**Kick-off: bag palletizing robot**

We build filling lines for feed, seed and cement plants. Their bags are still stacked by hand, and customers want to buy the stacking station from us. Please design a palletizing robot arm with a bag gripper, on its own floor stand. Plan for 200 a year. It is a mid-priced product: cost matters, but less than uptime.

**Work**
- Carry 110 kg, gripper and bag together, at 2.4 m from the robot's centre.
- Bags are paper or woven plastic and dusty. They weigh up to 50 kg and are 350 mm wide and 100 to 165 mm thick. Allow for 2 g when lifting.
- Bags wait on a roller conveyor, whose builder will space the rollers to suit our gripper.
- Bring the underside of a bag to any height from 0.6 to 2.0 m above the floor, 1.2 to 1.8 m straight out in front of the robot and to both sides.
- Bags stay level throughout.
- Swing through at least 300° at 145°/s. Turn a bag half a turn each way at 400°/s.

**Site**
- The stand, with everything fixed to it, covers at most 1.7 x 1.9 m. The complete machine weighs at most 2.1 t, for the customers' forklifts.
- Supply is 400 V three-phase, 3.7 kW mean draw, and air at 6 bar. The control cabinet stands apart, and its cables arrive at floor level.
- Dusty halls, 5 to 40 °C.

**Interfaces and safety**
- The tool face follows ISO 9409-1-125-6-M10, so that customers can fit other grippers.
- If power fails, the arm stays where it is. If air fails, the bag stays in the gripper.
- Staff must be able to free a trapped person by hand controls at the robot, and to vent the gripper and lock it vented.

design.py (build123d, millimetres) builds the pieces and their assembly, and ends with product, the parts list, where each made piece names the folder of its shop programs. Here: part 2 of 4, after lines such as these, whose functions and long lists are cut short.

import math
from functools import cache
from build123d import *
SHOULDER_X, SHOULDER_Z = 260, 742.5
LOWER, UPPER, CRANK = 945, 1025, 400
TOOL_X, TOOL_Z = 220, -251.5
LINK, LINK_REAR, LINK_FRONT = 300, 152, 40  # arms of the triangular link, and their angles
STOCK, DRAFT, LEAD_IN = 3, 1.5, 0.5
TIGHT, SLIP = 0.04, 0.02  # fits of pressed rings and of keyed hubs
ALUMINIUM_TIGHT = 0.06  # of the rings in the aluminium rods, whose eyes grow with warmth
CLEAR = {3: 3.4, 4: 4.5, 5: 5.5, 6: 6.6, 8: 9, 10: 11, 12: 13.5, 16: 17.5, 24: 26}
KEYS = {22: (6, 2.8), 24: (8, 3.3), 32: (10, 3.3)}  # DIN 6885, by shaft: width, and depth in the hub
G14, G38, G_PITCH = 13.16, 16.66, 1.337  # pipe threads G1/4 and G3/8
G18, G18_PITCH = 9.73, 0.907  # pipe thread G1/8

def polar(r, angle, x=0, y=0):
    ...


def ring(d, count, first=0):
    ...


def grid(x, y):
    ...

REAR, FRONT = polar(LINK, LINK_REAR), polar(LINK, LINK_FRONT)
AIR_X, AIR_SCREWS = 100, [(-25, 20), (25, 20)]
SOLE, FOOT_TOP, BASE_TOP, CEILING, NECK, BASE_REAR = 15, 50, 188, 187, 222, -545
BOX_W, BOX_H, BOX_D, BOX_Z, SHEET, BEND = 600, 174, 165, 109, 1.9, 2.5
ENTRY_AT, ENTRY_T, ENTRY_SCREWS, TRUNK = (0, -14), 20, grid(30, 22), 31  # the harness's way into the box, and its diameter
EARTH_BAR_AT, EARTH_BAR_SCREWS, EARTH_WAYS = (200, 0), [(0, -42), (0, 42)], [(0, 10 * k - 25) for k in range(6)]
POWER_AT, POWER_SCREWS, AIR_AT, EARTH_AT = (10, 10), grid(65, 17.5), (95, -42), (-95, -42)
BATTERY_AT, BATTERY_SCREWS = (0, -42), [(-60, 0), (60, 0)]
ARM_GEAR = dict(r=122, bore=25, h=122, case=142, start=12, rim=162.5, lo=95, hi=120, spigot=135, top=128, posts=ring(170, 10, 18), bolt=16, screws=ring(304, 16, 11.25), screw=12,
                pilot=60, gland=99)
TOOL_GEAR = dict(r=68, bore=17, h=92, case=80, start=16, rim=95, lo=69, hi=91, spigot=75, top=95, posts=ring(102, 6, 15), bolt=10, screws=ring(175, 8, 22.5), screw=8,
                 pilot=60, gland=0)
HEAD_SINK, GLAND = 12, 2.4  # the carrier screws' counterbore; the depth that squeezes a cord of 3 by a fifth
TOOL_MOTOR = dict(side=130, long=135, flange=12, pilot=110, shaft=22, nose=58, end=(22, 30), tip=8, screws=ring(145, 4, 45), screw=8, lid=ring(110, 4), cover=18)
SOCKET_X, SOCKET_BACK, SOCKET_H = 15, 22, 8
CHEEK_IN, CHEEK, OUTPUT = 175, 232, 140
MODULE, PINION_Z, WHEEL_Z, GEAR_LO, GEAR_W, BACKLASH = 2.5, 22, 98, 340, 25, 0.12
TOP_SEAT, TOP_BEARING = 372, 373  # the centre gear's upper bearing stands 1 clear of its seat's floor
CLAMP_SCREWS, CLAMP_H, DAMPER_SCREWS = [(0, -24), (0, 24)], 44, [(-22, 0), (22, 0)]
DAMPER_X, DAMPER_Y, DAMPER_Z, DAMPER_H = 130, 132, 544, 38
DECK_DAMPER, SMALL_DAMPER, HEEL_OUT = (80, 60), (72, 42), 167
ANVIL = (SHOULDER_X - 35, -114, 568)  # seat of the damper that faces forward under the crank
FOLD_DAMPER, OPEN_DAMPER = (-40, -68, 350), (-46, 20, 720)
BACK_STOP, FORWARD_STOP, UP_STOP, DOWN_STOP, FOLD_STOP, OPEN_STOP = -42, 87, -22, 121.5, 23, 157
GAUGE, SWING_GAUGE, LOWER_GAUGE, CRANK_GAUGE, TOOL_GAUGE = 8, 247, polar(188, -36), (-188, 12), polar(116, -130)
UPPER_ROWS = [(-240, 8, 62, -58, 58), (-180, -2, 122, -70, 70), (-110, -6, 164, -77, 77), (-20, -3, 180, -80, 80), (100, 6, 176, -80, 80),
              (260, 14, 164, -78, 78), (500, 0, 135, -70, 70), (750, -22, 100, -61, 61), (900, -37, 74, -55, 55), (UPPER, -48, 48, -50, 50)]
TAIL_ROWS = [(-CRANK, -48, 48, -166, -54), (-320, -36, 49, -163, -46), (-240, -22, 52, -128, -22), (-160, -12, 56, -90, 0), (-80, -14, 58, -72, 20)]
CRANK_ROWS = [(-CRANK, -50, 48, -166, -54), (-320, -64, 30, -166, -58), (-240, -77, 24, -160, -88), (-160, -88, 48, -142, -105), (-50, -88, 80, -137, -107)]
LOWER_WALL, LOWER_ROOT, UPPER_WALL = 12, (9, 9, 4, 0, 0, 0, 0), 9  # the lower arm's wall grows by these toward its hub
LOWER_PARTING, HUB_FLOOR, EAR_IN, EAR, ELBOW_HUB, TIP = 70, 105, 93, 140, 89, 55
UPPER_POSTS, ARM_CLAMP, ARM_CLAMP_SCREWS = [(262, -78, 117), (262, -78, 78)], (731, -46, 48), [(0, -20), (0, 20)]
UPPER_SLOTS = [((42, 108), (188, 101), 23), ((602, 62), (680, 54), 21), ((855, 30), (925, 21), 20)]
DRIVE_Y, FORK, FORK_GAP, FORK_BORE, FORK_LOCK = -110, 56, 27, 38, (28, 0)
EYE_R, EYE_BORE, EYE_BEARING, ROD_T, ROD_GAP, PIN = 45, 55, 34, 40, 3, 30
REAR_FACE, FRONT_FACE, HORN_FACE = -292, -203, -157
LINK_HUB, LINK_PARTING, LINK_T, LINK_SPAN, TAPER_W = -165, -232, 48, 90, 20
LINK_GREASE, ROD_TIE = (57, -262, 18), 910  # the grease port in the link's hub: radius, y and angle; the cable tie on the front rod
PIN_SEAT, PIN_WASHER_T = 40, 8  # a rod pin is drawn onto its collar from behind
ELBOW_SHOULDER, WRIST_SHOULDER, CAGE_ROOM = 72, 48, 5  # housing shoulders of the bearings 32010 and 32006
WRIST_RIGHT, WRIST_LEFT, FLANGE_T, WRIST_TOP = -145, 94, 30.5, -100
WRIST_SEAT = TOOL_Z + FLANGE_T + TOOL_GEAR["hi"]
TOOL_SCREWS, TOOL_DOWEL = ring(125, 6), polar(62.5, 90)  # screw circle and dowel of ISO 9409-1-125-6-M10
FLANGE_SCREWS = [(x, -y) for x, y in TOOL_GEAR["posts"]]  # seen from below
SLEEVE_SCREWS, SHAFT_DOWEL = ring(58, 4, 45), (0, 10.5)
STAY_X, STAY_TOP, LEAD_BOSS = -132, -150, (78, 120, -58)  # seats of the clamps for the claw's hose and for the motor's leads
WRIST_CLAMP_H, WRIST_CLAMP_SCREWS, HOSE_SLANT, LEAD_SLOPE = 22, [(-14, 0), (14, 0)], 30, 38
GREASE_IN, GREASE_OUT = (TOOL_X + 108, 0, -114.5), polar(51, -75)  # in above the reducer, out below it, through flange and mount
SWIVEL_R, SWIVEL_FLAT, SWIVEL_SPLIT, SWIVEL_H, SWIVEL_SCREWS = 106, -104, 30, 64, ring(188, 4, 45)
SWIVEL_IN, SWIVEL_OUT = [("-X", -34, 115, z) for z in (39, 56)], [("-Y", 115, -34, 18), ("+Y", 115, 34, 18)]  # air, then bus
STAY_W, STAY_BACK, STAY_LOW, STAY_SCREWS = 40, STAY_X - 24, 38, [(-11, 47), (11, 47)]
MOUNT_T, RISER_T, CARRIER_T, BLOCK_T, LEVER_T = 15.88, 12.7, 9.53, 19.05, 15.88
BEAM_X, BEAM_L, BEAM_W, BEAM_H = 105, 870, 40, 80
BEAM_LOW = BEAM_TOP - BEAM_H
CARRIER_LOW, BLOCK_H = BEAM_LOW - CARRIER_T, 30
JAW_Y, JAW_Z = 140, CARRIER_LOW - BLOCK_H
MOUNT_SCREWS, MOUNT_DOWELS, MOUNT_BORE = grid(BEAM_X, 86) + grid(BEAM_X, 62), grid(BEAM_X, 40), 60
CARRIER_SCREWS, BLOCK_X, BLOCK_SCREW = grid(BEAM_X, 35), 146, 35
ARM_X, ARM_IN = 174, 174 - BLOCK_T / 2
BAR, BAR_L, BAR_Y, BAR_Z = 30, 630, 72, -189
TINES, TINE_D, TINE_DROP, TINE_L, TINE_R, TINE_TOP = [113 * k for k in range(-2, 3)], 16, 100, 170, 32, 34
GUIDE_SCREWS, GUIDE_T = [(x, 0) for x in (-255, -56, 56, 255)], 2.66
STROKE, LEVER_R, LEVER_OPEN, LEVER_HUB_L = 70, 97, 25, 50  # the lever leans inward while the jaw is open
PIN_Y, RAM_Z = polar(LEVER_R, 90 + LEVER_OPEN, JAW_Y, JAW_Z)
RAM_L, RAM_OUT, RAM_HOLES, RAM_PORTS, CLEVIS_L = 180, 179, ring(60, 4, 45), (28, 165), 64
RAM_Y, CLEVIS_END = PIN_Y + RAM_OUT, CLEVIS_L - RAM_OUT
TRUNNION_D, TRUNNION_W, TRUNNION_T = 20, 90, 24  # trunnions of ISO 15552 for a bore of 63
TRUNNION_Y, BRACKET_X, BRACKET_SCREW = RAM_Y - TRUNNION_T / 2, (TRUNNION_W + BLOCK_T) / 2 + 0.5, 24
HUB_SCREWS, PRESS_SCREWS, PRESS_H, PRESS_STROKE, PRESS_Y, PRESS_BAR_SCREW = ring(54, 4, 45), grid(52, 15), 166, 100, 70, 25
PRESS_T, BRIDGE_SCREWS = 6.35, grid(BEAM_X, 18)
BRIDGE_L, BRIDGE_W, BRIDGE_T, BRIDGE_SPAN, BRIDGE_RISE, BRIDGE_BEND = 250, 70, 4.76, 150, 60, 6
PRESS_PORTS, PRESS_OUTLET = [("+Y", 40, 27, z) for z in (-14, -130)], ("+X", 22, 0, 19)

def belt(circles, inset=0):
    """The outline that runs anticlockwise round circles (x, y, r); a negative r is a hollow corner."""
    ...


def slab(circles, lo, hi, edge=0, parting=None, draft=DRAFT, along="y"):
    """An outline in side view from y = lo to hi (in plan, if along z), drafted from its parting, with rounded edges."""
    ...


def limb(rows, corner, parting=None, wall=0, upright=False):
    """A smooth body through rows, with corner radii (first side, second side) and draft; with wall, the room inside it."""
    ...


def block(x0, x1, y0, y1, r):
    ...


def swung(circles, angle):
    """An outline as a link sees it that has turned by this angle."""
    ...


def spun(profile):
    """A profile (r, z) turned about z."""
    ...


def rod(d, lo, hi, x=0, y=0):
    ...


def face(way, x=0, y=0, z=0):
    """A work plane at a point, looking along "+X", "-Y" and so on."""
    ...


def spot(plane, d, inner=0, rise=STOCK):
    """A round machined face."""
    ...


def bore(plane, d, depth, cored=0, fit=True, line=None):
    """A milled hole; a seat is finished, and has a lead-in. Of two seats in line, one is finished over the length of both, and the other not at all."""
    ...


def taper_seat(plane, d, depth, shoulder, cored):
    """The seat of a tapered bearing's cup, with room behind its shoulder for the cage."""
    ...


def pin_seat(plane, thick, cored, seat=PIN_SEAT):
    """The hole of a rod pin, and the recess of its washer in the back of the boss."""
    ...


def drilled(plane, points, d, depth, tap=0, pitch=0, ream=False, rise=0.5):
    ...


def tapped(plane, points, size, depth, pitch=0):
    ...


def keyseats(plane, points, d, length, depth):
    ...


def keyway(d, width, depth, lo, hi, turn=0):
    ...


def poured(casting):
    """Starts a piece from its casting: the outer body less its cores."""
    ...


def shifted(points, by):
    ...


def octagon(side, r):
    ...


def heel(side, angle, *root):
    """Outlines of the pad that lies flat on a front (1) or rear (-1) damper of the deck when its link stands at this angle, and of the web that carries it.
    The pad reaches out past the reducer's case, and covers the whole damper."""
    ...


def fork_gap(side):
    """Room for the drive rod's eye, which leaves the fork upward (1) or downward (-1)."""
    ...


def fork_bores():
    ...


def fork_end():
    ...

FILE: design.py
@cache
def crank_casting():
    x, z = ANVIL[0] + DAMPER_H - SHOULDER_X + 10, ANVIL[2] - SHOULDER_Z
    spur = swung([(x, -80, 8), (x, z - 15, 8), (x + 22, z - 11, 8), (x + 64, -55, 8)], DOWN_STOP)
    toe = swung([(x, z + 16, 10), (x, z - 15, 10), (x + 22, z - 11, 10), (x + 31, z + 16, 10)], DOWN_STOP)
    pad, web = heel(-1, UP_STOP, (176, -70), (40, -80))
    x, z = FOLD_DAMPER[0] - DAMPER_H - 6, FOLD_DAMPER[2]
    knuckle = swung([(x, z - 20, 6), (x, z + 30, 6), (x - 45, z + 46, 6), (x - 45, z - 30, 6)], 90 - FOLD_STOP)
    heels = [*(slab(outline, -136, -109, 3, -122) for outline in (spur, web)), slab(toe, -154, -108, 3, -122), slab(pad, -HEEL_OUT, -107, 3, -122),
             slab(knuckle, -122, -60, 3, -122)]
    boss = slab([(*CRANK_GAUGE, 14)], -156, -122, 2, -122)
    return limb(CRANK_ROWS, (10, 10), -122).fuse(fork_end(), slab([(0, 0, 108)], -OUTPUT - STOCK, -HUB_FLOOR + 1, 5, -122), *heels, boss), [fork_gap(1)]


def make_crank():
    with BuildPart() as crank:
        poured(crank_casting())
        hub = face("-Y", y=-OUTPUT)
        spot(hub, 290)
        bore(hub, ARM_GEAR["pilot"], 6)
        tapped(hub, ARM_GEAR["posts"], 16, 23)
        drilled(face("-Y", CRANK_GAUGE[0], -156, CRANK_GAUGE[1]), [(0, 0)], GAUGE, 16, ream=True)
        fork_bores()
    return crank.part


@cache
def upper_arm_casting():
    x, z = OPEN_DAMPER[0] - DAMPER_H - 6, OPEN_DAMPER[2] - LOWER
    outer = limb(UPPER_ROWS, (18, 22), 0).fuse(
        slab(swung([(x, z - 10, 6), (x, z + 36, 6), (x - 24, z + 20, 6)], 90 - OPEN_STOP), -16, 40, 2, 0),  # lands on the lower arm's upper damper
        slab([(0, 0, 66), (262, 38, 20), (0, 40, 28), (-130, 22, 34)], -86, 86, 5),
        slab([(0, 0, 58)], -ELBOW_HUB - STOCK, ELBOW_HUB + STOCK),
        slab([(UPPER, 0, 53)], -TIP - STOCK, TIP + STOCK, 5)).fuse(limb(TAIL_ROWS, (12, 12)).fuse(fork_end()))
    room = limb(UPPER_ROWS, (18, 22), 0, UPPER_WALL).split(Plane.YZ.offset(UPPER_ROWS[1][0])).fuse(
        *(slab([(*a, r), (*b, r)], -110, 110) for a, b, r in UPPER_SLOTS),
        slab([(-20, -80, 20), (215, -20, 20), (215, 30, 20), (-20, 30, 20)], -36, 36, 8),  # cable way from the lower arm
        slab([(-150, 100, 24), (-185, 160, 24)], -28, 28, 12),
        slab(block(870, 955, -85, -10, 14), -20, 20, 8))  # the claw's hose leaves here
    room = room.cut(Plane.XZ * rod(100, -120, 120), Plane.XZ * rod(96, -120, 120, UPPER), face("-Y", *ARM_CLAMP) * cuboid(30, 60, 0, 20, r=8),
                    *(face("-Y", x, y + 22, z) * rod(26, 0, 18) for x, y, z in UPPER_POSTS))
    return outer, [room, fork_gap(-1), slab([(0, 0, 35)], -120, 120), slab([(UPPER, 0, 23)], -85, 85),
                   slab([(-275, 18, 14), (-195, 22, 14)], -190, -92, 0, -92)]


def make_upper_arm():
    with BuildPart() as arm:
        poured(upper_arm_casting())
        for way, s in (("+Y", 1), ("-Y", -1)):
            spot(face(way, y=s * ELBOW_HUB), 120, 60)
            taper_seat(face(way, y=s * ELBOW_HUB), 80, TAPER_W, ELBOW_SHOULDER, 64)
            spot(face(way, UPPER, s * TIP), 108, 40)
            taper_seat(face(way, UPPER, s * TIP), EYE_BORE, 17, WRIST_SHOULDER, 42)
        fork_bores()
        for at in UPPER_POSTS:
            drilled(face("-Y", *at), [(0, 0)], 10, 24, ream=True, rise=3)
        wall = face("-Y", *ARM_CLAMP).offset(17)
        drilled(wall, ARM_CLAMP_SCREWS, CLEAR[6], 18)
        for p in ARM_CLAMP_SCREWS:
            bore(wall.shift_origin(wall.from_local_coords(p)), 11, 7, fit=False)
    return arm.part


def rod_casting(shank, length, thick, eye):
    """A rod of H section with an eye at each end."""
    half = thick / 2 - 3
    pocket = [(x, z, r - 8) for x, z, r in shank]
    body = slab(shank, -half, half, 3).cut(slab(pocket, -half - 1, -6, 4, -half - 1, 10), slab(pocket, 6, half + 1, 4, half + 1, 10))
    return body.fuse(*(slab([(x, 0, eye)], -thick / 2 - STOCK, thick / 2 + STOCK, 5) for x in (0, length))), [slab([(x, 0, 21)], -50, 50) for x in (0, length)]


def necked(bosses, half, blend):
    """The outline of bars, half wide each way, that join bosses (x, z, r) and flare into them."""
    circles = []
    for a, b in zip(bosses, bosses[1:] + bosses[:1]):
        heading = math.degrees(math.atan2(b[1] - a[1], b[0] - a[0]))
        flare = lambda boss: math.degrees(math.asin((half + blend) / (boss[2] + blend + 2)))
        circles += [a, (*polar(a[2] + blend + 2, heading - flare(a), *a[:2]), -blend), (*polar(b[2] + blend + 2, heading + 180 + flare(b), *b[:2]), -blend)]
    return circles


def straight_shank(length):
    return necked([(0, 0, 42), (length, 0, 42)], 24, 250)


def rod_eye(x, thick, way, depth, tight):
    for side, s in (("-Y", -1), ("+Y", 1)):
        spot(face(side, x, s * thick / 2), 100, 36)
        bore(face(side, x, s * thick / 2), *((EYE_BORE - tight, depth) if side == way else (48, thick - depth + 0.5)), 40, fit=side == way)


@cache
def drive_rod_casting():
    return rod_casting(straight_shank(LOWER), LOWER, ROD_T + 6, EYE_R + 2)


def make_drive_rod():
    with BuildPart() as link:
        poured(drive_rod_casting())
        for x in (0, LOWER):
            rod_eye(x, ROD_T + 6, "-Y", EYE_BEARING + 6, TIGHT)
    return link.part


@cache
def rear_rod_casting():
    shank = [(0, 0, 38), (215, -159, -196), (LOWER - 215, -159, -196), (LOWER, 0, 38), (LOWER - 215, -159, 252), (215, -159, 252)]
    return rod_casting(shank, LOWER, ROD_T, EYE_R)


def make_rear_rod():
    with BuildPart() as link:
        poured(rear_rod_casting())
        for x in (0, LOWER):
            rod_eye(x, ROD_T, "-Y", EYE_BEARING, ALUMINIUM_TIGHT)
    return link.part


@cache
def front_rod_casting():
    return rod_casting(straight_shank(UPPER), UPPER, ROD_T, EYE_R)


def make_front_rod():
    with BuildPart() as link:
        poured(front_rod_casting())
        rod_eye(0, ROD_T, "+Y", EYE_BEARING, ALUMINIUM_TIGHT)
        rod_eye(UPPER, ROD_T, "-Y", EYE_BEARING, ALUMINIUM_TIGHT)
    return link.part


LINK_SIDES = LINK_PARTING - LINK_T / 2, LINK_PARTING + LINK_T / 2
LINK_PORT = Plane(Rot(0, -LINK_GREASE[2], 0) * face("+X", *LINK_GREASE[:2]).location)


@cache
def link_casting():
    outline = necked([(0, 0, 54), (*FRONT, 42), (*REAR, 40)], 22, 50)
    window = [(28, 78, 18), (122, 147, 14), (-152, 118, 12), (-62, 78, 18)]
    lo, hi = LINK_SIDES
    flute = slab([(*polar(r, LINK_REAR), 8) for r in (90, 215)], lo - 1, lo + 4, 2, lo - 1, 15)
    plate = slab(outline, lo, hi, 7).cut(slab(window, lo - 1, hi + 1, draft=-5), flute)
    outer = plate.fuse(slab([(0, 0, 58)], REAR_FACE - STOCK, LINK_HUB + STOCK, 5, LINK_PARTING),
                       slab([(*REAR, 44)], REAR_FACE - STOCK, hi + 4, 5, LINK_PARTING),
                       slab([(*FRONT, 46)], lo - 4, FRONT_FACE + STOCK, 5, LINK_PARTING))
    return outer, [slab([hole], -325, -135, 0, LINK_PARTING) for hole in ((0, 0, 34), (*REAR, 11), (*FRONT, 9))]


def make_link():
    with BuildPart() as link:
        poured(link_casting())
        spot(face("-Y", y=REAR_FACE), 118, 60)
        taper_seat(face("-Y", y=REAR_FACE), 80, LINK_HUB - LINK_SPAN + TAPER_W - REAR_FACE, ELBOW_SHOULDER, 64)
        spot(face("-Y", REAR[0], REAR_FACE, REAR[1]), 90)
        pin_seat(face("-Y", REAR[0], REAR_FACE, REAR[1]), LINK_SIDES[1] + 4 - REAR_FACE, 18)
        spot(face("+Y", y=LINK_HUB), 118, 60)
        taper_seat(face("+Y", y=LINK_HUB), 80, TAPER_W, ELBOW_SHOULDER, 64)
        spot(face("+Y", FRONT[0], FRONT_FACE, FRONT[1]), 94)
        pin_seat(face("+Y", FRONT[0], FRONT_FACE, FRONT[1]), FRONT_FACE - LINK_SIDES[0] + 4, 16)
        tapped(LINK_PORT, [(0, 0)], 10, 19, 1)
    return link.part


# Pivots. A spacer between the cones sets the play of each tapered pair, so no clamp loads the rollers; it is faced to suit, and drawn at its mean length.
# The through rod, at 140 N m, clamps the elbow's journals, cones and spacer into one shaft; the ring nuts then place that in the fork.
# The link's cones have a lock nut of their own. The elbow's are pressed on; all other inner rings slide on and are clamped
ROD_PIN = [(0, -38), (14.3, -38), (15.01, -36), (15.01, 0), (22, 0), (22, 5), (19, 6), (19, 9), (14.995, 9), (14.995, 41.5), (14.3, 42.5), (0, 42.5)]
PIN_WASHER = [(5.5, 0), (20, 0), (20, PIN_WASHER_T - 0.5), (19.5, PIN_WASHER_T), (11.2, PIN_WASHER_T), (5.5, PIN_WASHER_T - 5.7)]
ROD_CAP = [(4.5, 0), (19, 0), (19, 1), (40, 1), (40, 6.5), (38.5, 8), (8.96, 8), (4.5, 3.54)]
FORK_PIN = [(0, -54), (14.3, -54), (14.995, -52), (14.995, 17), (18.5, 17), (18.99, 18), (18.99, FORK), (25, FORK), (25, 60), (24, 61), (0, 61)]
SLEEVE_FLANGE = 39.5  # stands 0.5 clear of its ear, so the screw clamps the inner ring and not the fork
PIN_SLEEVE = [(15.5, 0), (18.5, 0), (18.99, 1), (18.99, SLEEVE_FLANGE), (25, SLEEVE_FLANGE), (25, 47), (24, 48), (11.2, 48), (5.5, 42.3), (5.5, 38), (15.01, 38), (15.01, 0.5)]
WRIST_SLEEVE = [(15.5, 0), (18.5, 0), (18.99, 1), (18.99, 39), (38, 39), (38, 47), (37, 48), (5.5, 48), (5.5, 38), (15.01, 38), (15.01, 0.5)]
WRIST_SHAFT = [(0, -92), (14.3, -92), (14.995, -90), (14.995, TIP), (18.5, TIP), (18.99, TIP + 1), (18.99, 1 - WRIST_RIGHT), (40, 1 - WRIST_RIGHT), (40, 150), (38.5, 151.5), (0, 151.5)]
JOURNAL = [(9, -26), (22.5, -26), (25.015, -23), (25.015, 0), (31, 0), (31, 2), (39, 2), (40.01, 4), (40.01, 44), (40, 45), (40, 67), (38.5, 68.5)]
LEFT_JOURNAL = [*JOURNAL, (24.5, 68.5), (24, 68), (24, 40), (9, 40)]
JOURNAL_END, LINK_THREAD, ROD_ENDS, ROD_THREAD = 179, 14.5, (-152, 291), 32
RIGHT_JOURNAL = [*JOURNAL, (31, 68.5), (31, 76), (24.995, 76), (24.995, 163), (25, 164), (25, JOURNAL_END - 1), (24, JOURNAL_END), (9, JOURNAL_END)]  # the cones pass over the 6g thread
HALF_SPACER = [(r, ELBOW_HUB - TAPER_W - back) for r, back in ((31.5, 9), (28.25, 6), (28.25, 0), (25.6, 0), (25.1, 0.5))]
ELBOW_SPACER = [*HALF_SPACER, *((r, -z) for r, z in HALF_SPACER[::-1])]  # its belly keeps it near the axis until the journals' noses pick it up
LINK_SPACER = [(25.6, 0), (28.25, 0), (28.25, 50), (25.6, 50), (25.1, 49.5), (25.1, 0.5)]
WRIST_SPACER = [(15.4, 17 - TIP), (17.5, 17 - TIP), (17.5, TIP - 17), (15.4, TIP - 17), (15.1, TIP - 18), (15.1, 18 - TIP)]
THROUGH_ROD = [(0, ROD_ENDS[0]), (6.5, ROD_ENDS[0]), (8, ROD_ENDS[0] + 1.5), (8, ROD_ENDS[1] - 1.5), (6.5, ROD_ENDS[1]), (0, ROD_ENDS[1])]
LINK_CAP = [(36, -10), (39.3, -10), (40.03, -8), (40.03, 0), (55, 0), (55, 7), (52, 10), (0, 10), (0, 4), (36, 4)]
ELBOW_CAP = [(53.2, 0), (58, 0), (58, 23), (54, 27), (0, 27), (0, 23), (52.7, 23), (52.7, 0.5)]
ELBOW_RING = [(53.2, 0), (58, 0), (58, 20), (56, 22), (42, 22), (42, 19), (52.7, 19), (52.7, 0.5)]
CAP_SCREWS = [face(side, x, 0, 7.5) for side, x in (("+X", 58), ("-X", -58))]  # their tips sit in the ring nut's slots


def turned(profile):
    with BuildPart() as piece:
        with BuildSketch(Plane.XZ):
            Polygon(*profile, align=None)
        revolve(axis=Axis.Z)
    return piece.part


def make_rod_pin():
    with BuildPart() as pin:
        add(spun(ROD_PIN))
        tapped(face("+Z", z=42.5), [(0, 0)], 8, 20)
        tapped(face("-Z", z=-38), [(0, 0)], 10, 24)
    return pin.part


def make_fork_pin():
    with BuildPart() as pin:
        add(spun(FORK_PIN))
        tapped(face("-Z", z=-54), [(0, 0)], 10, 22)
        tapped(face("+Z", z=61), [(0, 0)], 16, 20)  # for a puller
        bore(face("+Z", *FORK_LOCK, 61), 10.5, 5.5, fit=False)  # the lock screw's head stands in this notch
    return pin.part


def make_wrist_shaft():
    with BuildPart() as shaft:
        add(spun(WRIST_SHAFT))
        tapped(face("-Z", z=-92), [(0, 0)], 10, 22)
        drilled(face("-Z", *SHAFT_DOWEL, -92), [(0, 0)], 4, 8, ream=True)
    return shaft.part


def make_wrist_sleeve():
    """Screwed to the left ear, it alone places the shaft and keeps it from turning; the shaft's head stands clear of the right ear"""
    with BuildPart() as sleeve:
        add(spun(WRIST_SLEEVE))
        drilled(face("+Z", z=48), SLEEVE_SCREWS, CLEAR[6], 10)
        drilled(face("+Z", z=48), [SHAFT_DOWEL], 4.1, 11)
    return sleeve.part


def make_rod_cap():
    return turned(ROD_CAP)


def make_pin_washer():
    return turned(PIN_WASHER)


def make_wrist_spacer():
    return turned(WRIST_SPACER)


def make_pin_sleeve():
    return turned(PIN_SLEEVE)


def make_left_journal():
    return turned(LEFT_JOURNAL)


def make_right_journal():
    return turned(RIGHT_JOURNAL)


def make_link_spacer():
    return turned(LINK_SPACER)


def make_elbow_spacer():
    return turned(ELBOW_SPACER)


def make_through_rod():
    return turned(THROUGH_ROD)


def make_link_cap():
    return turned(LINK_CAP)


def nut_cover(profile):
    with BuildPart() as cap:
        add(spun(profile))
        for plane in CAP_SCREWS:
            tapped(plane, [(0, 0)], 4, 7)
    return cap.part


def make_elbow_cap():
    return nut_cover(ELBOW_CAP)


def make_elbow_ring():
    return nut_cover(ELBOW_RING)


# Wrist

@cache
def wrist_housing_casting():
    side = [(0, 0, 50), (125, -104, 25), (280, -118, 11), (305, -42, -62), (*FRONT, 40), (88, 68, -48)]
    raised = [(0, 0, 32), (130, -98, 10), (245, -103, 8), (FRONT[0] - 4, FRONT[1], 18), (88, 68, -66)]
    gauge = TOOL_X + TOOL_GAUGE[0], TOOL_GAUGE[1]
    outer = slab(side, WRIST_RIGHT + 2, -116, 8, -130).fuse(
        slab(raised, WRIST_RIGHT - 1, -130, 2, -130),
        slab([(*gauge, 12)], STAY_TOP, -115, 2, -115, along="z"),
        slab([(0, 0, 44)], WRIST_RIGHT - STOCK, -TIP - 4, 4, -130),
        slab([(*FRONT, 44)], HORN_FACE - STOCK, -104, 5, -130),
        slab([(0, 0, 48), (120, -104, 22), (136, -100, 12), (128, -18, -50)], TIP + 4, WRIST_LEFT + STOCK, 7),
        slab([(48, -58, 13), (126, -114, 13)], -125, 75),  # web between the ears
        slab([(128, -115, 18), (266, -115, 18), (TOOL_X, 0, 108), (128, 72, 18)], -127, WRIST_TOP - 2, 6, along="z"),
        slab([(TOOL_X, 0, 100)], WRIST_SEAT - STOCK, WRIST_TOP + STOCK, along="z"),
        slab([(*polar(s * 13, 90 - LEAD_SLOPE, *LEAD_BOSS[::2]), 11) for s in (-1, 1)], WRIST_LEFT - 10, LEAD_BOSS[1] + STOCK, 2, WRIST_LEFT - 10),
        slab(block(TOOL_X + STAY_X - 24, TOOL_X + STAY_X + 24, -18, 18, 8), STAY_TOP - STOCK, -86, 3, along="z"))
    return outer, [rod(102, -150, -80, TOOL_X), slab([(0, 0, 16)], -175, 125, 0, -130, 0.6)]


HOSE_SEAT = face("-Z", TOOL_X + STAY_X, 0, STAY_TOP).rotated((0, 0, -HOSE_SLANT))
LEAD_SEAT = Plane(face("+Y", *LEAD_BOSS).location * Rot(0, 0, 90 + LEAD_SLOPE))


def make_wrist_housing():
    with BuildPart() as housing:
        poured(wrist_housing_casting())
        under, top = face("-Z", TOOL_X, 0, WRIST_SEAT), face("+Z", TOOL_X, 0, WRIST_TOP)
        spot(under, 202, 96)
        bore(under, TOOL_MOTOR["pilot"] + 0.1, 34, 102, fit=False)
        bore(under, 2 * TOOL_GEAR["spigot"] + 0.1, 5, 110)
        tapped(under, TOOL_GEAR["screws"], 8, 16)
        for seat in (HOSE_SEAT, LEAD_SEAT):
            spot(seat, 60)
            tapped(seat, WRIST_CLAMP_SCREWS, 6, 16)
        drilled(face("-Z", TOOL_X + TOOL_GAUGE[0], TOOL_GAUGE[1], STAY_TOP), [(0, 0)], GAUGE, 50, ream=True)
        spot(top, 184, 96)
        tapped(top, TOOL_MOTOR["screws"], 8, 16)
        for way, y in (("-Y", WRIST_RIGHT), ("+Y", WRIST_LEFT)):
            spot(face(way, y=y), 90 if y < 0 else 78)
            bore(face(way, y=y), FORK_BORE, abs(y) - TIP - 3, 24)
        tapped(face("+Y", y=WRIST_LEFT), SLEEVE_SCREWS, 6, 14)
        horn = face("-Y", FRONT[0], HORN_FACE, FRONT[1])
        spot(horn, 90)
        pin_seat(horn, -104 - HORN_FACE, 0)
        drilled(face("+X", *GREASE_IN), [(0, 0)], 9, 55)
        tapped(face("+X", *GREASE_IN), [(0, 0)], 10, 12, 1)
    return housing.part


TOOL_FLANGE = [(40.5, 0), (79, 0), (80, 1), (80, FLANGE_T - 1), (79, FLANGE_T), (30.5, FLANGE_T), (30, FLANGE_T - 0.5), (30, 8), (40, 8), (40, 0.5)]


def make_tool_flange():
    with BuildPart() as flange:
        add(spun(TOOL_FLANGE))
        drilled(face("-Z"), FLANGE_SCREWS, CLEAR[10], FLANGE_T + 0.5)
        for x, y in TOOL_GEAR["posts"]:
            bore(face("-Z", x, y), 18, 11, CLEAR[10], fit=False)
        tapped(face("-Z"), TOOL_SCREWS, 10, 20)
        drilled(face("-Z", *TOOL_DOWEL), [(0, 0)], 10, 12, ream=True)
        drilled(face("-Z", *GREASE_OUT), [(0, 0)], 14, FLANGE_T + 0.5)
    return flange.part


STAY_HOLES = [polar(x, -HOSE_SLANT, STAY_X) for x, y in WRIST_CLAMP_SCREWS]


def make_torque_stay():
    """Hangs from the wrist and keeps the feed-through's stator from turning; it is thin, and gives way to run-out. Its origin is the tool flange's."""
    top = STAY_TOP - TOOL_Z
    with BuildPart() as stay:
        with BuildSketch(Plane.XZ) as section:
            Polygon((STAY_BACK, top), (STAY_BACK, top - SHEET), (SWIVEL_FLAT - SHEET, top - SHEET), (SWIVEL_FLAT - SHEET, STAY_LOW), (SWIVEL_FLAT, STAY_LOW), (SWIVEL_FLAT, top), align=None)
            for inset in (0, SHEET):
                fillet(section.vertices().sort_by_distance((SWIVEL_FLAT - inset, top - inset, 0))[0], BEND + SHEET - inset)
        extrude(amount=STAY_W / 2, both=True)
        add([rod(CLEAR[6], top - SHEET, top, *p) for p in STAY_HOLES], mode=Mode.SUBTRACT)
        add([face("-X", SWIVEL_FLAT) * rod(CLEAR[6], 0, SHEET, *p) for p in STAY_SCREWS], mode=Mode.SUBTRACT)
    return stay.part


# Claw

def pierced(outline, thick, *holes):
    """A plate with round holes: (points, diameter), ..."""
    with BuildPart() as plate:
        with BuildSketch():
            add(Face(belt(outline)))
            for points, d in holes:
                with Locations(*points):
                    Circle(d / 2, mode=Mode.SUBTRACT)
        extrude(amount=thick)
    return plate.part


CENTRING_RING = [(24, -12), (29.3, -12), (MOUNT_BORE / 2 + 0.02, -11), (MOUNT_BORE / 2 + 0.02, 0), (39.98, 0), (39.98, 5), (38.5, 7), (24, 7)]


def make_centring_ring():  # enters the 80 H7 pilot of ISO 9409-1-125
    return turned(CENTRING_RING)


def make_claw_mount():
    with BuildPart() as plate:
        add(pierced(block(-155, 155, -100, 100, 10), MOUNT_T, ([(0, 0)], 54)))
        top = face("+Z", z=MOUNT_T)
        bore(top, MOUNT_BORE, MOUNT_T + 0.5, 54)
        drilled(top, TOOL_SCREWS, CLEAR[10], MOUNT_T + 1)
        drilled(top, MOUNT_SCREWS, CLEAR[8], MOUNT_T + 1)
        drilled(top, [TOOL_DOWEL], 10, MOUNT_T + 1, ream=True)
        drilled(top, [*MOUNT_DOWELS, TOOL_GAUGE], GAUGE, MOUNT_T + 1, ream=True)
        drilled(top, SWIVEL_SCREWS, CLEAR[6], MOUNT_T + 1)
        drilled(top, [GREASE_OUT], 14, MOUNT_T + 1)
    return plate.part


def make_riser():
    with BuildPart() as plate:
        add(pierced(block(-20, 20, -100, 100, 4), RISER_T))
        drilled(face("+Z", z=RISER_T), [(0, y) for x, y in MOUNT_SCREWS if x > 0], CLEAR[8], RISER_T + 1)
        drilled(face("+Z", z=RISER_T), [(0, y) for x, y in MOUNT_DOWELS if x > 0], 8.2, RISER_T + 1)
    return plate.part


SLOT = [(-4.1, 0), (-4.1, 4.3), (-10, 4.3), (-10, 7), (-4.8, 12.2), (4.8, 12.2), (10, 7), (10, 4.3), (4.1, 4.3), (4.1, 0)]  # slot 8 of the 40 series
HALF_BEAM = [(-18, -40), *((u, v - 40) for u, v in SLOT), (18, -40), (20, -38), *((20 - v, c + u) for c in (-20, 20) for u, v in SLOT), (20, 38)]
BEAM_OUTLINE = HALF_BEAM + [(-x, -y) for x, y in HALF_BEAM]
BEAM_VOID = [(-16, -6), (-9, -6), (-4, -12), (4, -12), (9, -6), (16, -6), (16, 6), (9, 6), (4, 12), (-4, 12), (-9, 6), (-16, 6)]


def make_claw_beam():
    with BuildPart() as beam:
        with BuildSketch():
            Polygon(*BEAM_OUTLINE, align=None)
            Polygon(*BEAM_VOID, align=None, mode=Mode.SUBTRACT)
        extrude(amount=BEAM_L / 2, both=True)
    return beam.part


def make_jaw_carrier():
    reach = TRUNNION_Y - JAW_Y
    right = [(150, -62, 10), (150, 42, 10), (93, 77, -25), (60, reach + 30, 8)]
    with BuildPart() as plate:
        add(pierced(right + [(-x, y, r) for x, y, r in right[::-1]], CARRIER_T,
                    (CARRIER_SCREWS + grid(BLOCK_X, BLOCK_SCREW) + shifted(grid(BRACKET_X, BRACKET_SCREW), (0, reach)), CLEAR[8])))
        with BuildSketch():
            with Locations((0, -3)):
                RectangleRounded(24, 102, 5)  # the lever swings in this window
        extrude(amount=CARRIER_T, mode=Mode.SUBTRACT)
    return plate.part


def make_bearing_block():
    with BuildPart() as housing:
        add(pierced([(0, 0, 33), (42, 2, 4), (44, BLOCK_H - 2, 2), (-44, BLOCK_H - 2, 2), (-42, 2, 4)], BLOCK_T, ([(0, 0)], 40)))
        bore(face("+Z", z=BLOCK_T), 46.97, 12, 40)  # 47 N7
        tapped(face("+Y", 0, BLOCK_H, BLOCK_T / 2), [(-BLOCK_SCREW, 0), (BLOCK_SCREW, 0)], 8, 19)
    return housing.part


SHAFT_END = ARM_X + BLOCK_T / 2
JAW_SHAFT = [(0, -SHAFT_END), (11.5, -SHAFT_END), (12.49, 1 - SHAFT_END), (12.49, SHAFT_END - 1), (11.5, SHAFT_END), (0, SHAFT_END)]
JAW_KEYS, KEY_L = (-ARM_X, ARM_X), 18  # square ends, so that they bear over the whole hub
LEVER_HUB = [(13, -LEVER_HUB_L / 2), (25, -LEVER_HUB_L / 2), (25, -LEVER_T / 2), (22, -LEVER_T / 2), (22, LEVER_HUB_L / 2 - 1), (21, LEVER_HUB_L / 2),
             (13, LEVER_HUB_L / 2), (12.25, LEVER_HUB_L / 2 - 0.75), (12.25, 0.75 - LEVER_HUB_L / 2)]
LEVER_SCREW = face("-Y", 0, -22, 18)
JAW_SPACER_L = ARM_IN - BLOCK_X - BLOCK_T / 2
JAW_SPACER = [(12.6, 0), (15.5, 0), (15.5, JAW_SPACER_L), (12.6, JAW_SPACER_L)]
HUB_DISC = [(4.5, 0), (36, 0), (36, 9), (35, 10), (4.5, 10)]


def make_jaw_shaft():
    with BuildPart() as shaft:
        add(spun(JAW_SHAFT))
        tapped(face("+Z", z=SHAFT_END), [(0, 0)], 8, 18)
        tapped(face("-Z", z=-SHAFT_END), [(0, 0)], 8, 18)
        keyseats(face("+Y", y=12.5), [(0, z) for z in JAW_KEYS], 8, KEY_L + 8, 4)
        keyseats(face("+Y", y=12.5), [(0, 0)], 8, LEVER_HUB_L + 8, 4)
    return shaft.part


def make_jaw_spacer():
    return turned(JAW_SPACER)


def make_hub_disc():
    with BuildPart() as disc:
        add(spun(HUB_DISC))
        drilled(face("+Z", z=10), HUB_SCREWS, CLEAR[6], 11)
    return disc.part


def make_swing_arm():
    seat = BAR_Z + BAR / 2
    with BuildPart() as arm:
        add(pierced([(0, 0, 42), (-6, -112, -55), (BAR_Y - 11, seat + 3, 3), (BAR_Y + 16, seat + 6, 6), (62, -85, 30)], BLOCK_T, ([(0, 0)], 22)))
        bore(face("+Z", z=BLOCK_T), 25, BLOCK_T + 0.5, 22)
        add(keyway(25, 8, 3.3, 0, BLOCK_T, 90), mode=Mode.SUBTRACT)
        tapped(face("+Z", z=BLOCK_T), HUB_SCREWS, 6, BLOCK_T + 2.5)
        tapped(face("-Y", BAR_Y, seat, BLOCK_T / 2), [(0, 0)], 10, 24)
    return arm.part


def make_jaw_lever():
    with BuildPart() as lever:
        add(pierced([(0, 0, 32), (0, LEVER_R, 16)], LEVER_T, ([(0, 0)], 44.2)))
        drilled(face("+Z", z=LEVER_T), [(0, LEVER_R)], 18, LEVER_T + 1, ream=True)
    return lever.part


def make_lever_hub():  # its key bears 87 MPa at the cylinder's full pull
    with BuildPart() as hub:
        add(spun(LEVER_HUB))
        drilled(face("+Z", z=LEVER_HUB_L / 2), [(0, 0)], 25, LEVER_HUB_L + 1, ream=True)  # after the lever is welded on
        add(keyway(25, 8, 3.3, -LEVER_HUB_L / 2, LEVER_HUB_L / 2, 90), mode=Mode.SUBTRACT)
        tapped(LEVER_SCREW, [(0, 0)], 6, 13)
    return hub.part

def make_cylinder_bracket():
    high = RAM_Z - BEAM_LOW
    with BuildPart() as plate:
        add(pierced([(0, 0, 22), (-32, 24 - high, 4), (-34, 2 - high, 2), (34, 2 - high, 2), (32, 24 - high, 4)], BLOCK_T, ([(0, 0)], 20)))
        bore(face("+Z", z=BLOCK_T), TRUNNION_D + 3, BLOCK_T + 0.5, 20)
        tapped(face("-Y", 0, -high, BLOCK_T / 2), [(-BRACKET_SCREW, 0), (BRACKET_SCREW, 0)], 8, 19)
    return plate.part


def make_tine_bar():
    with BuildPart() as bar:
        Box(BAR_L, BAR, BAR)
        drilled(face("+Z", z=BAR / 2), [(x, 0) for x in TINES], TINE_D + 0.5, BAR + 1)
        drilled(face("+Z", z=BAR / 2), [(-ARM_X, 0), (ARM_X, 0)], CLEAR[10], BAR + 1)
        tapped(face("-Y", y=-BAR / 2), GUIDE_SCREWS, 6, 16)
    return bar.part


def make_tine():
    with BuildPart() as tine:
        with BuildLine(Plane.YZ):
            FilletPolyline((0, TINE_TOP), (0, -TINE_DROP), (-TINE_L, -TINE_DROP), radius=TINE_R)
        with BuildSketch(Plane.XY.offset(TINE_TOP)):
            Circle(TINE_D / 2)
        sweep()
        chamfer([e for f in tine.faces().filter_by(GeomType.PLANE) for e in f.edges()], 1.5)
    return tine.part


def make_guide_plate():
    return pierced([(-262, -72, 8), (262, -72, 8), (254, -2, 16), (-254, -2, 16)], GUIDE_T, (GUIDE_SCREWS, CLEAR[6]), ([(-140, -28), (140, -28)], CLEAR[8]))


def make_press_bridge():
    """A hat that rises between the beams; its origin is under the crown."""
    wall, foot, t = BRIDGE_SPAN / 2, -BRIDGE_RISE, BRIDGE_T
    half = [(wall - t, 0), (wall - t, foot - t), (BRIDGE_L / 2, foot - t), (BRIDGE_L / 2, foot), (wall, foot), (wall, t)]
    with BuildPart() as bridge:
        with BuildSketch(Plane.XZ) as section:
            Polygon(*half, *((-x, z) for x, z in half[::-1]), align=None)
            for corners, r in ((half[::4], BRIDGE_BEND), (half[1::4], BRIDGE_BEND + t)):
                fillet([v for v in section.vertices() if any(math.dist((abs(v.X), v.Y), c) < 0.01 for c in corners)], r)
        extrude(amount=BRIDGE_W / 2, both=True)
        with Locations(*BRIDGE_SCREWS, *PRESS_SCREWS):
            Hole(CLEAR[8] / 2)
    return bridge.part


def make_press_plate():
    return pierced(block(-65, 65, -PRESS_Y - 15, PRESS_Y + 15, 10), PRESS_T, (PRESS_SCREWS, CLEAR[8]), (grid(PRESS_BAR_SCREW, PRESS_Y), CLEAR[6]))


def make_press_bar():
    with BuildPart() as bar:
        with BuildSketch(Plane.YZ):
            RectangleRounded(20, 20, 6)
        extrude(amount=200, both=True)
        tapped(face("+Z", z=10), [(-PRESS_BAR_SCREW, 0), (PRESS_BAR_SCREW, 0)], 6, 12)
    return bar.part


# Bought pieces

def socket(size, lo, hi):
    return Solid.extrude(Face(Wire.make_polygon([(*p, lo) for p in ring(size * 1.155, 6)])), (0, 0, hi - lo))


def shank(d, length):
    return [(0, -length), (d / 2 - 0.6, -length), (d / 2, 0.6 - length)]


@cache
def cap_screw(d, length):
    r = {3: 2.75, 4: 3.5, 5: 4.25, 6: 5, 8: 6.5, 10: 8, 12: 9, 16: 12}[d]
    return spun([*shank(d, length), (d / 2, 0), (r, 0), (r, 0.9 * d), (0.88 * r, d), (0, d)]).cut(socket(0.8 * d, 0.45 * d, d))


@cache
def sunk_screw(d, length):
    return spun([*shank(d, length), (d / 2, -0.62 * d), (1.12 * d, 0), (0, 0)]).cut(socket(0.6 * d, -0.44 * d, 0))


@cache
def set_screw(d, length):
    return spun([*shank(d, length), (d / 2, 0), (0, 0)]).cut(socket(d / 2, -3.5, 0))


@cache
def nut(d, flats, high, insert=0):
    body = socket(flats, 0, high)
    return (body.fuse(rod(0.9 * flats, high, high + insert)) if insert else body).cut(rod(d, 0, high + insert))


def hoop(inner, outer, lo, hi):
    return spun([(inner / 2, lo), (outer / 2, lo), (outer / 2, hi), (inner / 2, hi)])


@cache
def dowel(length, r=5):
    return spun([(0, 0), (r - 1, 0), (r, 1), (r, length - 1), (r - 1, length), (0, length)])


def cuboid(x, y, lo, hi, at=(0, 0), r=0):
    return Solid.extrude(Pos(*at, lo) * Face(belt(block(-x / 2, x / 2, -y / 2, y / 2, r))), (0, 0, hi - lo))


def o_ring(r, floor=0):
    return Pos(0, 0, floor + GLAND / 2) * Solid.make_torus(r, 1.5)


def bearing(inner, outer, width, taper=0):
    """The inner ring with its rollers, and the outer ring."""
    a, b = inner / 2, outer / 2
    land, race = a + 0.4 * (b - a), a + 0.68 * (b - a)
    track = lambda gap: [(land + 30 * gap, width), (land + 30 * gap, width - 2 + gap), (race + taper + gap, width - 2 + gap), (race - taper + gap, 2 - gap), (land + 30 * gap, 2 - gap), (land + 30 * gap, 0)]
    return spun([(a, 0), (a, width), *track(0)]), spun([(b, 0), (b, width), *track(0.05)])


def reducer(size, through=False, drain=None):
    """A cycloidal reducer from its output face up: case with its ring of 40 pins, carrier, disc of 39 lobes and main bearing"""
    r, h = size["r"], size["h"]
    with BuildPart() as case:
        add(spun([(r + 0.5, size["start"]), (size["case"] - 1, size["start"]), (size["case"], size["start"] + 1), (size["case"], size["lo"]), (size["rim"], size["lo"]),
                  (size["rim"], size["hi"]), (size["spigot"] + 6, size["hi"]), (size["spigot"] + 6, size["hi"] - GLAND), (size["spigot"] + 2, size["hi"] - GLAND),
                  (size["spigot"] + 2, size["hi"]), (size["spigot"], size["hi"]), (size["spigot"], size["top"]), (r + 0.5, size["top"])]))
        with BuildSketch(Plane.XY.offset(0.37 * h)):
            with PolarLocations(r + 0.5, 40):
                Circle(0.035 * r)
        extrude(amount=0.36 * h)
        add([rod(CLEAR[size["screw"]], size["lo"], size["hi"], *p) for p in size["screws"]], mode=Mode.SUBTRACT)
    with BuildPart() as carrier:
        add(spun([(size["bore"], 0), (r, 0), (r, 0.22 * h - 0.05), (0.9 * r, 0.22 * h - 0.05), (0.9 * r, 0.37 * h), (size["bore"], 0.37 * h)]))
        add([rod(1.6 * size["bolt"], 0.37 * h, 0.73 * h, *p) for p in size["posts"]])
        add(spun([(size["bore"], h), (r, h), (r, 0.88 * h + 0.05), (0.9 * r, 0.88 * h + 0.05), (0.9 * r, 0.73 * h), (size["bore"], 0.73 * h)]))
        pilot = size["pilot"] / 2 - 0.02
        hollow = pilot - 6 if size["bore"] > 30 else 0
        add(spun([(hollow, -5), (pilot - 0.7, -5), (pilot, -4), (pilot, 4), (hollow, 4)]))
        if size["gland"]:
            add(hoop(2 * size["gland"] - 4, 2 * size["gland"] + 4, 0, GLAND), mode=Mode.SUBTRACT)
        add([rod(CLEAR[size["bolt"]], 0, h, *p) if through else rod(size["bolt"], 0, 30, *p) for p in size["posts"]], mode=Mode.SUBTRACT)
        if through:
            add([rod(26, h - HEAD_SINK, h, *p) for p in size["posts"]], mode=Mode.SUBTRACT)
        if drain:  # a cross drilling leads to it from the lower main bearing and from the input gear's well
            across = Rot(0, 0, math.degrees(math.atan2(drain[1], drain[0]))) * (face("+X", z=0.26 * h) * rod(6, 0, r))
            add([rod(10, 0, 12, *drain), rod(8, 0, 0.3 * h, *drain), across], mode=Mode.SUBTRACT)
    with BuildPart() as disc:
        with BuildSketch():
            step = 360 / 78
            add(Face(Wire([Edge.make_three_point_arc(polar(0.945 * r, k * step), polar((0.93, 0.96)[k % 2] * r, (k + 0.5) * step), polar(0.945 * r, (k + 1) * step)) for k in range(78)])))
            Circle(size["bore"] + 2, mode=Mode.SUBTRACT)
            with Locations(*size["posts"]):
                Circle(0.8 * size["bolt"] + 1.5, mode=Mode.SUBTRACT)
        extrude(amount=0.17 * h)
    return dict(case=case.part, carrier=carrier.part, discs=[Pos(0, 0, f * h) * disc.part for f in (0.37, 0.56)],
                bearings=[Pos(0, 0, f * h) * hoop(1.8 * r + 0.1, 2 * r + 1, 0, 0.14 * h) for f in (0.22, 0.74)],
                seal=o_ring(size["spigot"] + 4, size["hi"] - GLAND))


def input_gear(size, drive, motor_face):
    r, end = size["bore"] - 1, motor_face - drive["nose"]
    gear = spun([(0, 8), (r, 8), (r, 28), (0.6 * r, 28), (0.6 * r, end - 8), (r, end - 8), (r, motor_face - 8), (0, motor_face - 8)])
    return gear.cut(rod(drive["shaft"] + SLIP, end, motor_face), keyway(drive["shaft"], *KEYS[drive["shaft"]], end, motor_face),
                    rod(CLEAR[drive["tip"]], 0, end), rod(1.7 * drive["tip"], 0, 8 + drive["tip"]))


def centre_gear():
    return hoop(104, 120, NECK + 40, TOP_BEARING + 16).fuse(hoop(110, 130, GEAR_LO - 6, GEAR_LO), cuboid(6, 12, GEAR_LO, GEAR_LO + GEAR_W, (60, 0)))


def motor(size):
    """A servo motor from its face up: housing, stator, rotor with its key, bearings, brake and resolver."""
    half, long, d = size["side"] / 2, size["long"], size["shaft"]
    k, room, notch = 1 if half > 80 else 0.6, 2 * half - 44, size["screws"][0][0] - size["screw"] - 1
    tail, wall = long - 46 * k, long - 105 * k
    with BuildPart() as housing:
        add([cuboid(2 * half, 2 * half, 0, size["flange"], r=16), rod(size["pilot"], -4, 0)])
        with BuildSketch(Plane.XY.offset(size["flange"])):
            RectangleRounded(2 * half - 4, 2 * notch, 5)
            RectangleRounded(2 * notch, 2 * half - 4, 5)
            Rectangle(2 * half + 1, 2 * half + 1, rotation=45, mode=Mode.INTERSECT)
        extrude(amount=tail - size["flange"])
        extrude(Pos(0, 0, tail) * Face(belt(octagon(2 * half - 2, 10))), long - tail)
        add([face("-Y", x, 2 - half, long - SOCKET_BACK * k) * rod(20, 0, SOCKET_H + 2) for x in (-SOCKET_X, SOCKET_X)])
        add([rod(d + 4, -4, long), rod(2.25 * d, 4, long), rod(room, 24 * k, wall), rod(room, wall + 16 * k, long), hoop(size["pilot"] + 4, size["pilot"] + 12, 0, GLAND),
             *(rod(CLEAR[size["screw"]], 0, size["flange"], *p) for p in size["screws"]), *(rod(5, long - 12, long, *p) for p in size["lid"])], mode=Mode.SUBTRACT)
    (end, seat), nose = size["end"], -size["nose"]
    shaft = spun([(0, nose), (end / 2 - LEAD_IN, nose), (end / 2, nose + 1), (end / 2, nose + seat), (0, nose + seat)]).fuse(rod(d, nose + seat, long - 12 * k))
    rotor = shaft.fuse(rod(d + 8, 4.05 + 16 * k, wall - 0.05), rod(0.6 * room, 34 * k, wall - 10 * k), keyway(end, KEYS[end][0], KEYS[end][1] - 0.3, nose + 3, nose + seat - 2))
    return dict(housing=housing.part, rotor=rotor.cut(rod(size["tip"], nose, nose + 28)), stator=hoop(0.6 * room + 1.6, room, 28 * k, wall - 4 * k),
                bearings=[Pos(0, 0, z) * hoop(d + 0.06, 2.25 * d, 0, 16 * k) for z in (4, wall)],
                brake=Pos(0, 0, wall + 16 * k) * hoop(d + 1, room - 12, 0, 45 * k), resolver=Pos(0, 0, wall + 61 * k) * hoop(d + 1, d + 30, 0, 26 * k),
                seal=o_ring(size["pilot"] / 2 + 4))


def clinch_nut():
    return hoop(4, 7.9, 0, 2).fuse(hoop(4, 5.4, -0.9, 0))


def oil_plug():  # DIN 908
    return spun([*shank(16, 12), (8, 0), (10.5, 0), (10.5, 3), (0, 3)]).cut(socket(8, -4.5, 3))


@cache
def ring_nut(d, outer, high, seat, slot):  # DIN 981
    body = spun([(d / 2, 0), (seat / 2, 0), (outer / 2, 2.5), (outer / 2, high), (d / 2, high)])
    return body.cut(*(Rot(0, 0, a) * cuboid(slot, slot, 0, high, (outer / 2 + 0.5, 0)) for a in range(0, 360, 90)))


def cable_clamp():
    body = cuboid(30, 64, 0, CLAMP_H, r=3).cut(cuboid(32, 64, CLAMP_H / 2 - 0.2, CLAMP_H / 2 + 0.2, (0, 2)))
    return body.cut(face("+X", z=CLAMP_H / 2) * rod(TRUNK, -16, 16), *(rod(CLEAR[6], 0, CLAMP_H, *p) for p in CLAMP_SCREWS))


def wrist_clamp(d):
    body = cuboid(42, 20, 0, WRIST_CLAMP_H, r=6).cut(cuboid(42, 22, WRIST_CLAMP_H / 2 - 0.2, WRIST_CLAMP_H / 2 + 0.2, (2, 0)))
    return body.cut(face("+Y", z=WRIST_CLAMP_H / 2) * rod(d, -11, 11), *(rod(CLEAR[6], 0, WRIST_CLAMP_H, *p) for p in WRIST_CLAMP_SCREWS))


def slot_grommet():
    a, b, r = UPPER_SLOTS[-1]
    half, wall = math.dist(a, b) / 2, UPPER_WALL / 2
    oval = lambda grow, lo, hi, edge=0: slab([(-half, 0, r + grow), (half, 0, r + grow)], lo, hi, edge, lo, 0)
    lip = oval(2, wall, wall + 3, 2)
    body = oval(-1.5, -wall, wall).fuse(lip, lip.mirror(Plane.XZ)).cut(oval(-4.5, -wall - 4, wall + 4))
    return body.fillet(3, [e for f in body.faces().filter_by(Plane.XZ) if abs(f.center().Y) > wall + 1 for e in f.inner_wires()[0].edges()])


def rod_tie():
    band = cuboid(36.8, 50.8, -3.8, 3.8, r=3.4).fuse(cuboid(8, 7, -5.5, 5.5, (0, 28), 1), cuboid(1.4, 30, -3.8, 3.8, (0, 44)))
    return band.cut(cuboid(34, 48, -6, 6, r=2))


def swivel():
    """A rotary feed-through: the rotor, which the tool flange centres, and the stator that runs on it, each with an air and a bus port"""
    rotor = spun([(80.15, 0), (SWIVEL_R, 0), (SWIVEL_R, SWIVEL_SPLIT - 1), (SWIVEL_R - 1, SWIVEL_SPLIT), (88, SWIVEL_SPLIT), (88, SWIVEL_H), (94, SWIVEL_H), (94, SWIVEL_H + 3),
                  (83, SWIVEL_H + 3), (83, 16), (80.15, 10)])
    rotor = rotor.fuse(cuboid(26, 44, 8, 28, (111, 0), 3), *(face(*p) * rod(12, -12, 0) for p in SWIVEL_OUT))
    lo, hi = SWIVEL_SPLIT + 0.1, SWIVEL_H - 0.1
    stator = spun([(88.05, lo), (SWIVEL_R - 1, lo), (SWIVEL_R, lo + 1), (SWIVEL_R, hi), (88.05, hi)])
    stator = stator.fuse(cuboid(44, 26, lo + 1.5, hi, (0, 111), 3), *(face(*p) * rod(12, -12, 0) for p in SWIVEL_IN))
    back = face("-X", SWIVEL_FLAT)
    return rotor.cut(*(rod(6, 0, 12, *p) for p in SWIVEL_SCREWS)), stator.cut(back * cuboid(60, 140, 0, 5), *(back * rod(6, -12, 0, *p) for p in STAY_SCREWS))


def tie_mount():  # its split peg snaps into the beam's slot, and the tie passes under its saddle
    saddle = cuboid(14, 14, 0, 6, r=2).cut(cuboid(6, 16, 2, 4), cuboid(16, 6, 2, 4))
    peg = spun([(2.8, 0), (2.8, -7.5), (3.6, -7.5), (4.6, -4.3), (4.05, -4.3), (4.05, 0)])
    return saddle.fuse(peg.cut(*(Rot(0, 0, a) * cuboid(1.2, 12, -8, 0) for a in (45, 135))))


def cable_entry():
    body = cuboid(76, 60, 0, ENTRY_T, r=6).cut(cuboid(78, 0.6, ENTRY_T - 1, ENTRY_T))
    return body.cut(rod(TRUNK, 0, ENTRY_T), *(rod(CLEAR[4], 0, ENTRY_T, *p) for p in ENTRY_SCREWS))


def earth_bar():
    return cuboid(14, 98, 0, 6).fuse(cuboid(14, 66, 6, 14)).cut(*(rod(CLEAR[6], 0, 6, *p) for p in EARTH_BAR_SCREWS))


def arm_clamp():
    body = cuboid(20, 54, 0, 60, r=3).cut(cuboid(22, 54, -ARM_CLAMP[1] - 0.2, 0.2 - ARM_CLAMP[1], (0, 2)))
    return body.cut(face("+X", z=-ARM_CLAMP[1]) * rod(16, -11, 11), *(rod(6, 0, 14, *p) for p in ARM_CLAMP_SCREWS))


@cache
def damper(size):
    return cuboid(*size, 0, DAMPER_H, r=8).cut(*(spun([(0, 0), (4.5, 0), (4.5, 8), (8, 8), (8, DAMPER_H), (0, DAMPER_H)]).moved(Pos(*p)) for p in DAMPER_SCREWS))


def power_socket():  # heavy-duty size 24 B
    body = cuboid(140, 44, 0, 4, r=3).fuse(cuboid(118, 43, 4, 28, r=4), cuboid(110, 34, -22, 0, r=3), *(cuboid(8, 52, 14, 28, (x, 0), 2) for x in (-42, 42)))
    levers = [cuboid(96, 3, 16, 48, (0, y)).cut(cuboid(72, 4, 15, 38, (0, y))) for y in (-25, 25)]
    return body.fuse(*levers).cut(*(rod(CLEAR[4], 0, 4, *p) for p in POWER_SCREWS))


def power_plug():
    return slab(block(-60, 60, -22, 22, 8), 0, 62, 5, 0, along="z").fuse(face("-X", -55, 0, 34) * spun([(0, 0), (20, 0), (20, 26), (15, 35), (0, 35)]))


def panel_socket(d):
    return spun([(0, -22), (d / 2, -22), (d / 2, 0), (d / 2 + 4, 0), (d / 2 + 4, 5), (d / 2, 5), (d / 2, 20), (0, 20)])


def battery():
    return cuboid(132, 26, 0, 3, r=4).fuse(cuboid(106, 26, 3, 30, r=3)).cut(*(rod(CLEAR[4], 0, 3, *p) for p in BATTERY_SCREWS))


def air_unit():
    """Filter-regulator and lubricator on their bracket: heads with their gauge, and bowls."""
    heads = cuboid(240, 26, 0, 3, (0, 21), 4).fuse(face("+X", 0, 45, 40) * rod(26, -140, 140), *(cuboid(76, 76, 3, 78, (x, 45), 8) for x in (-85, 85)))
    heads = heads.fuse(cuboid(36, 56, 3, 70, (0, 45), 4), Pos(0, 45) * spun([(0, 70), (25, 70), (25, 92), (22, 92), (22, 89), (0, 89)]))
    bowl = spun([(0, 0), (34, 0), (34, 75), (26, 88), (7, 88), (7, 102), (0, 102)]).cut(*(Rot(0, 0, a) * cuboid(6, 9, 18, 66, (34, 0)) for a in range(0, 360, 45)))
    return heads.cut(*(rod(CLEAR[5], 0, 3, *p) for p in AIR_SCREWS)), [face("-Y", x, 7, 40).location * bowl for x in (-85, 85)]


def jaw_cylinder():
    """Barrel of bore 63 with the trunnions on its head, and piston with its rod of 20, which ends in M16 x 1.5."""
    barrel = spun([(0, 0), (39, 0), (39, RAM_L - 1), (38, RAM_L), (0, RAM_L)]).fuse(
        cuboid(TRUNNION_W, 80, -TRUNNION_T, 0, r=16), face("+X", z=-TRUNNION_T / 2) * rod(TRUNNION_D - 0.05, -TRUNNION_W / 2 - 20, TRUNNION_W / 2 + 20))
    barrel = barrel.cut(rod(20.1, -TRUNNION_T, 50), rod(63, 50, 75 + STROKE), *(rod(8, RAM_L - 12, RAM_L, *p) for p in RAM_HOLES),
                        *(face("+Y", 0, 37, z) * spun([(0, -10), (G38 / 2, -10), (G38 / 2, 0), (12, 0), (12, 3), (0, 3)]) for z in RAM_PORTS))
    return barrel, rod(20, CLEVIS_END + 8, 50).fuse(rod(62.9, 50, 75), rod(16, CLEVIS_END - 24, CLEVIS_END + 8))


def cylinder_switch():
    return hoop(78, 79.6, -5, 5).fuse(cuboid(9, 10, -13, 13, (44, 0), 1))


def rod_clevis():  # ISO 8140, from its pin
    fork = cuboid(32, 32, -19, 42, r=1.5).fuse(rod(26, 42, CLEVIS_L))
    return fork.cut(cuboid(16.2, 34, -19, 32), rod(16, 32, CLEVIS_L), face("+X") * rod(16, -17, 17))


def clevis_pin():
    return spun([(0, -4), (11, -4), (11, 0), (7.97, 0), (7.97, 32.3), (6, 32.3), (6, 33.65), (7.97, 33.65), (7.97, 36), (7, 37), (0, 37)])


def e_clip():  # DIN 6799
    return hoop(12, 23, 0, 1.3).cut(cuboid(10.2, 12, 0, 1.3, (0, -6)))


def flow_control():
    return spun([*shank(G38, 8), (G38 / 2, 0), (10.5, 0), (10.5, 24), (4, 24), (4, 34), (0, 34)]).fuse(face("+X", z=15) * rod(13, 0, 26))


def press_flow_control():  # throttles the exhaust, and so sets the presser's speed
    return spun([*shank(G18, 7), (G18 / 2, 0), (7, 0), (7, 27), (3, 27), (3, 34), (0, 34)]).fuse(face(*PRESS_OUTLET) * rod(11, -22, 0))


def port_fitting(d, length):
    return spun([*shank(G14, 8), (G14 / 2, 0), (d / 2, 0), (d / 2, length), (0, length)]).fuse(socket(d + 2, 0, 8))


def press_cylinder():
    """A guided cylinder of bore 40, hanging from its back: body with its ports, and tool plate with piston and guide rods."""
    end, guides = 12 - PRESS_H, (-38, 38)
    body = cuboid(120, 54, 22 - PRESS_H, 0, r=3).cut(*(face(*p) * rod(G18, -10, 0) for p in PRESS_PORTS))
    body = body.cut(rod(40, -26 - PRESS_STROKE, -10), rod(16.1, end, -60), *(rod(16.1, end, -2, x) for x in guides), *(rod(8, -16, 0, *p) for p in PRESS_SCREWS),
                    cuboid(5, 6, 22 - PRESS_H, 0, (20, 24)))  # the switch's slot
    slide = cuboid(118, 44, -PRESS_H, end, r=3).fuse(rod(16, end, -26), rod(39.9, -26, -10), *(rod(16, end, -4, x) for x in guides))
    return body, slide.cut(*(rod(8, -PRESS_H, end, *p) for p in PRESS_SCREWS))
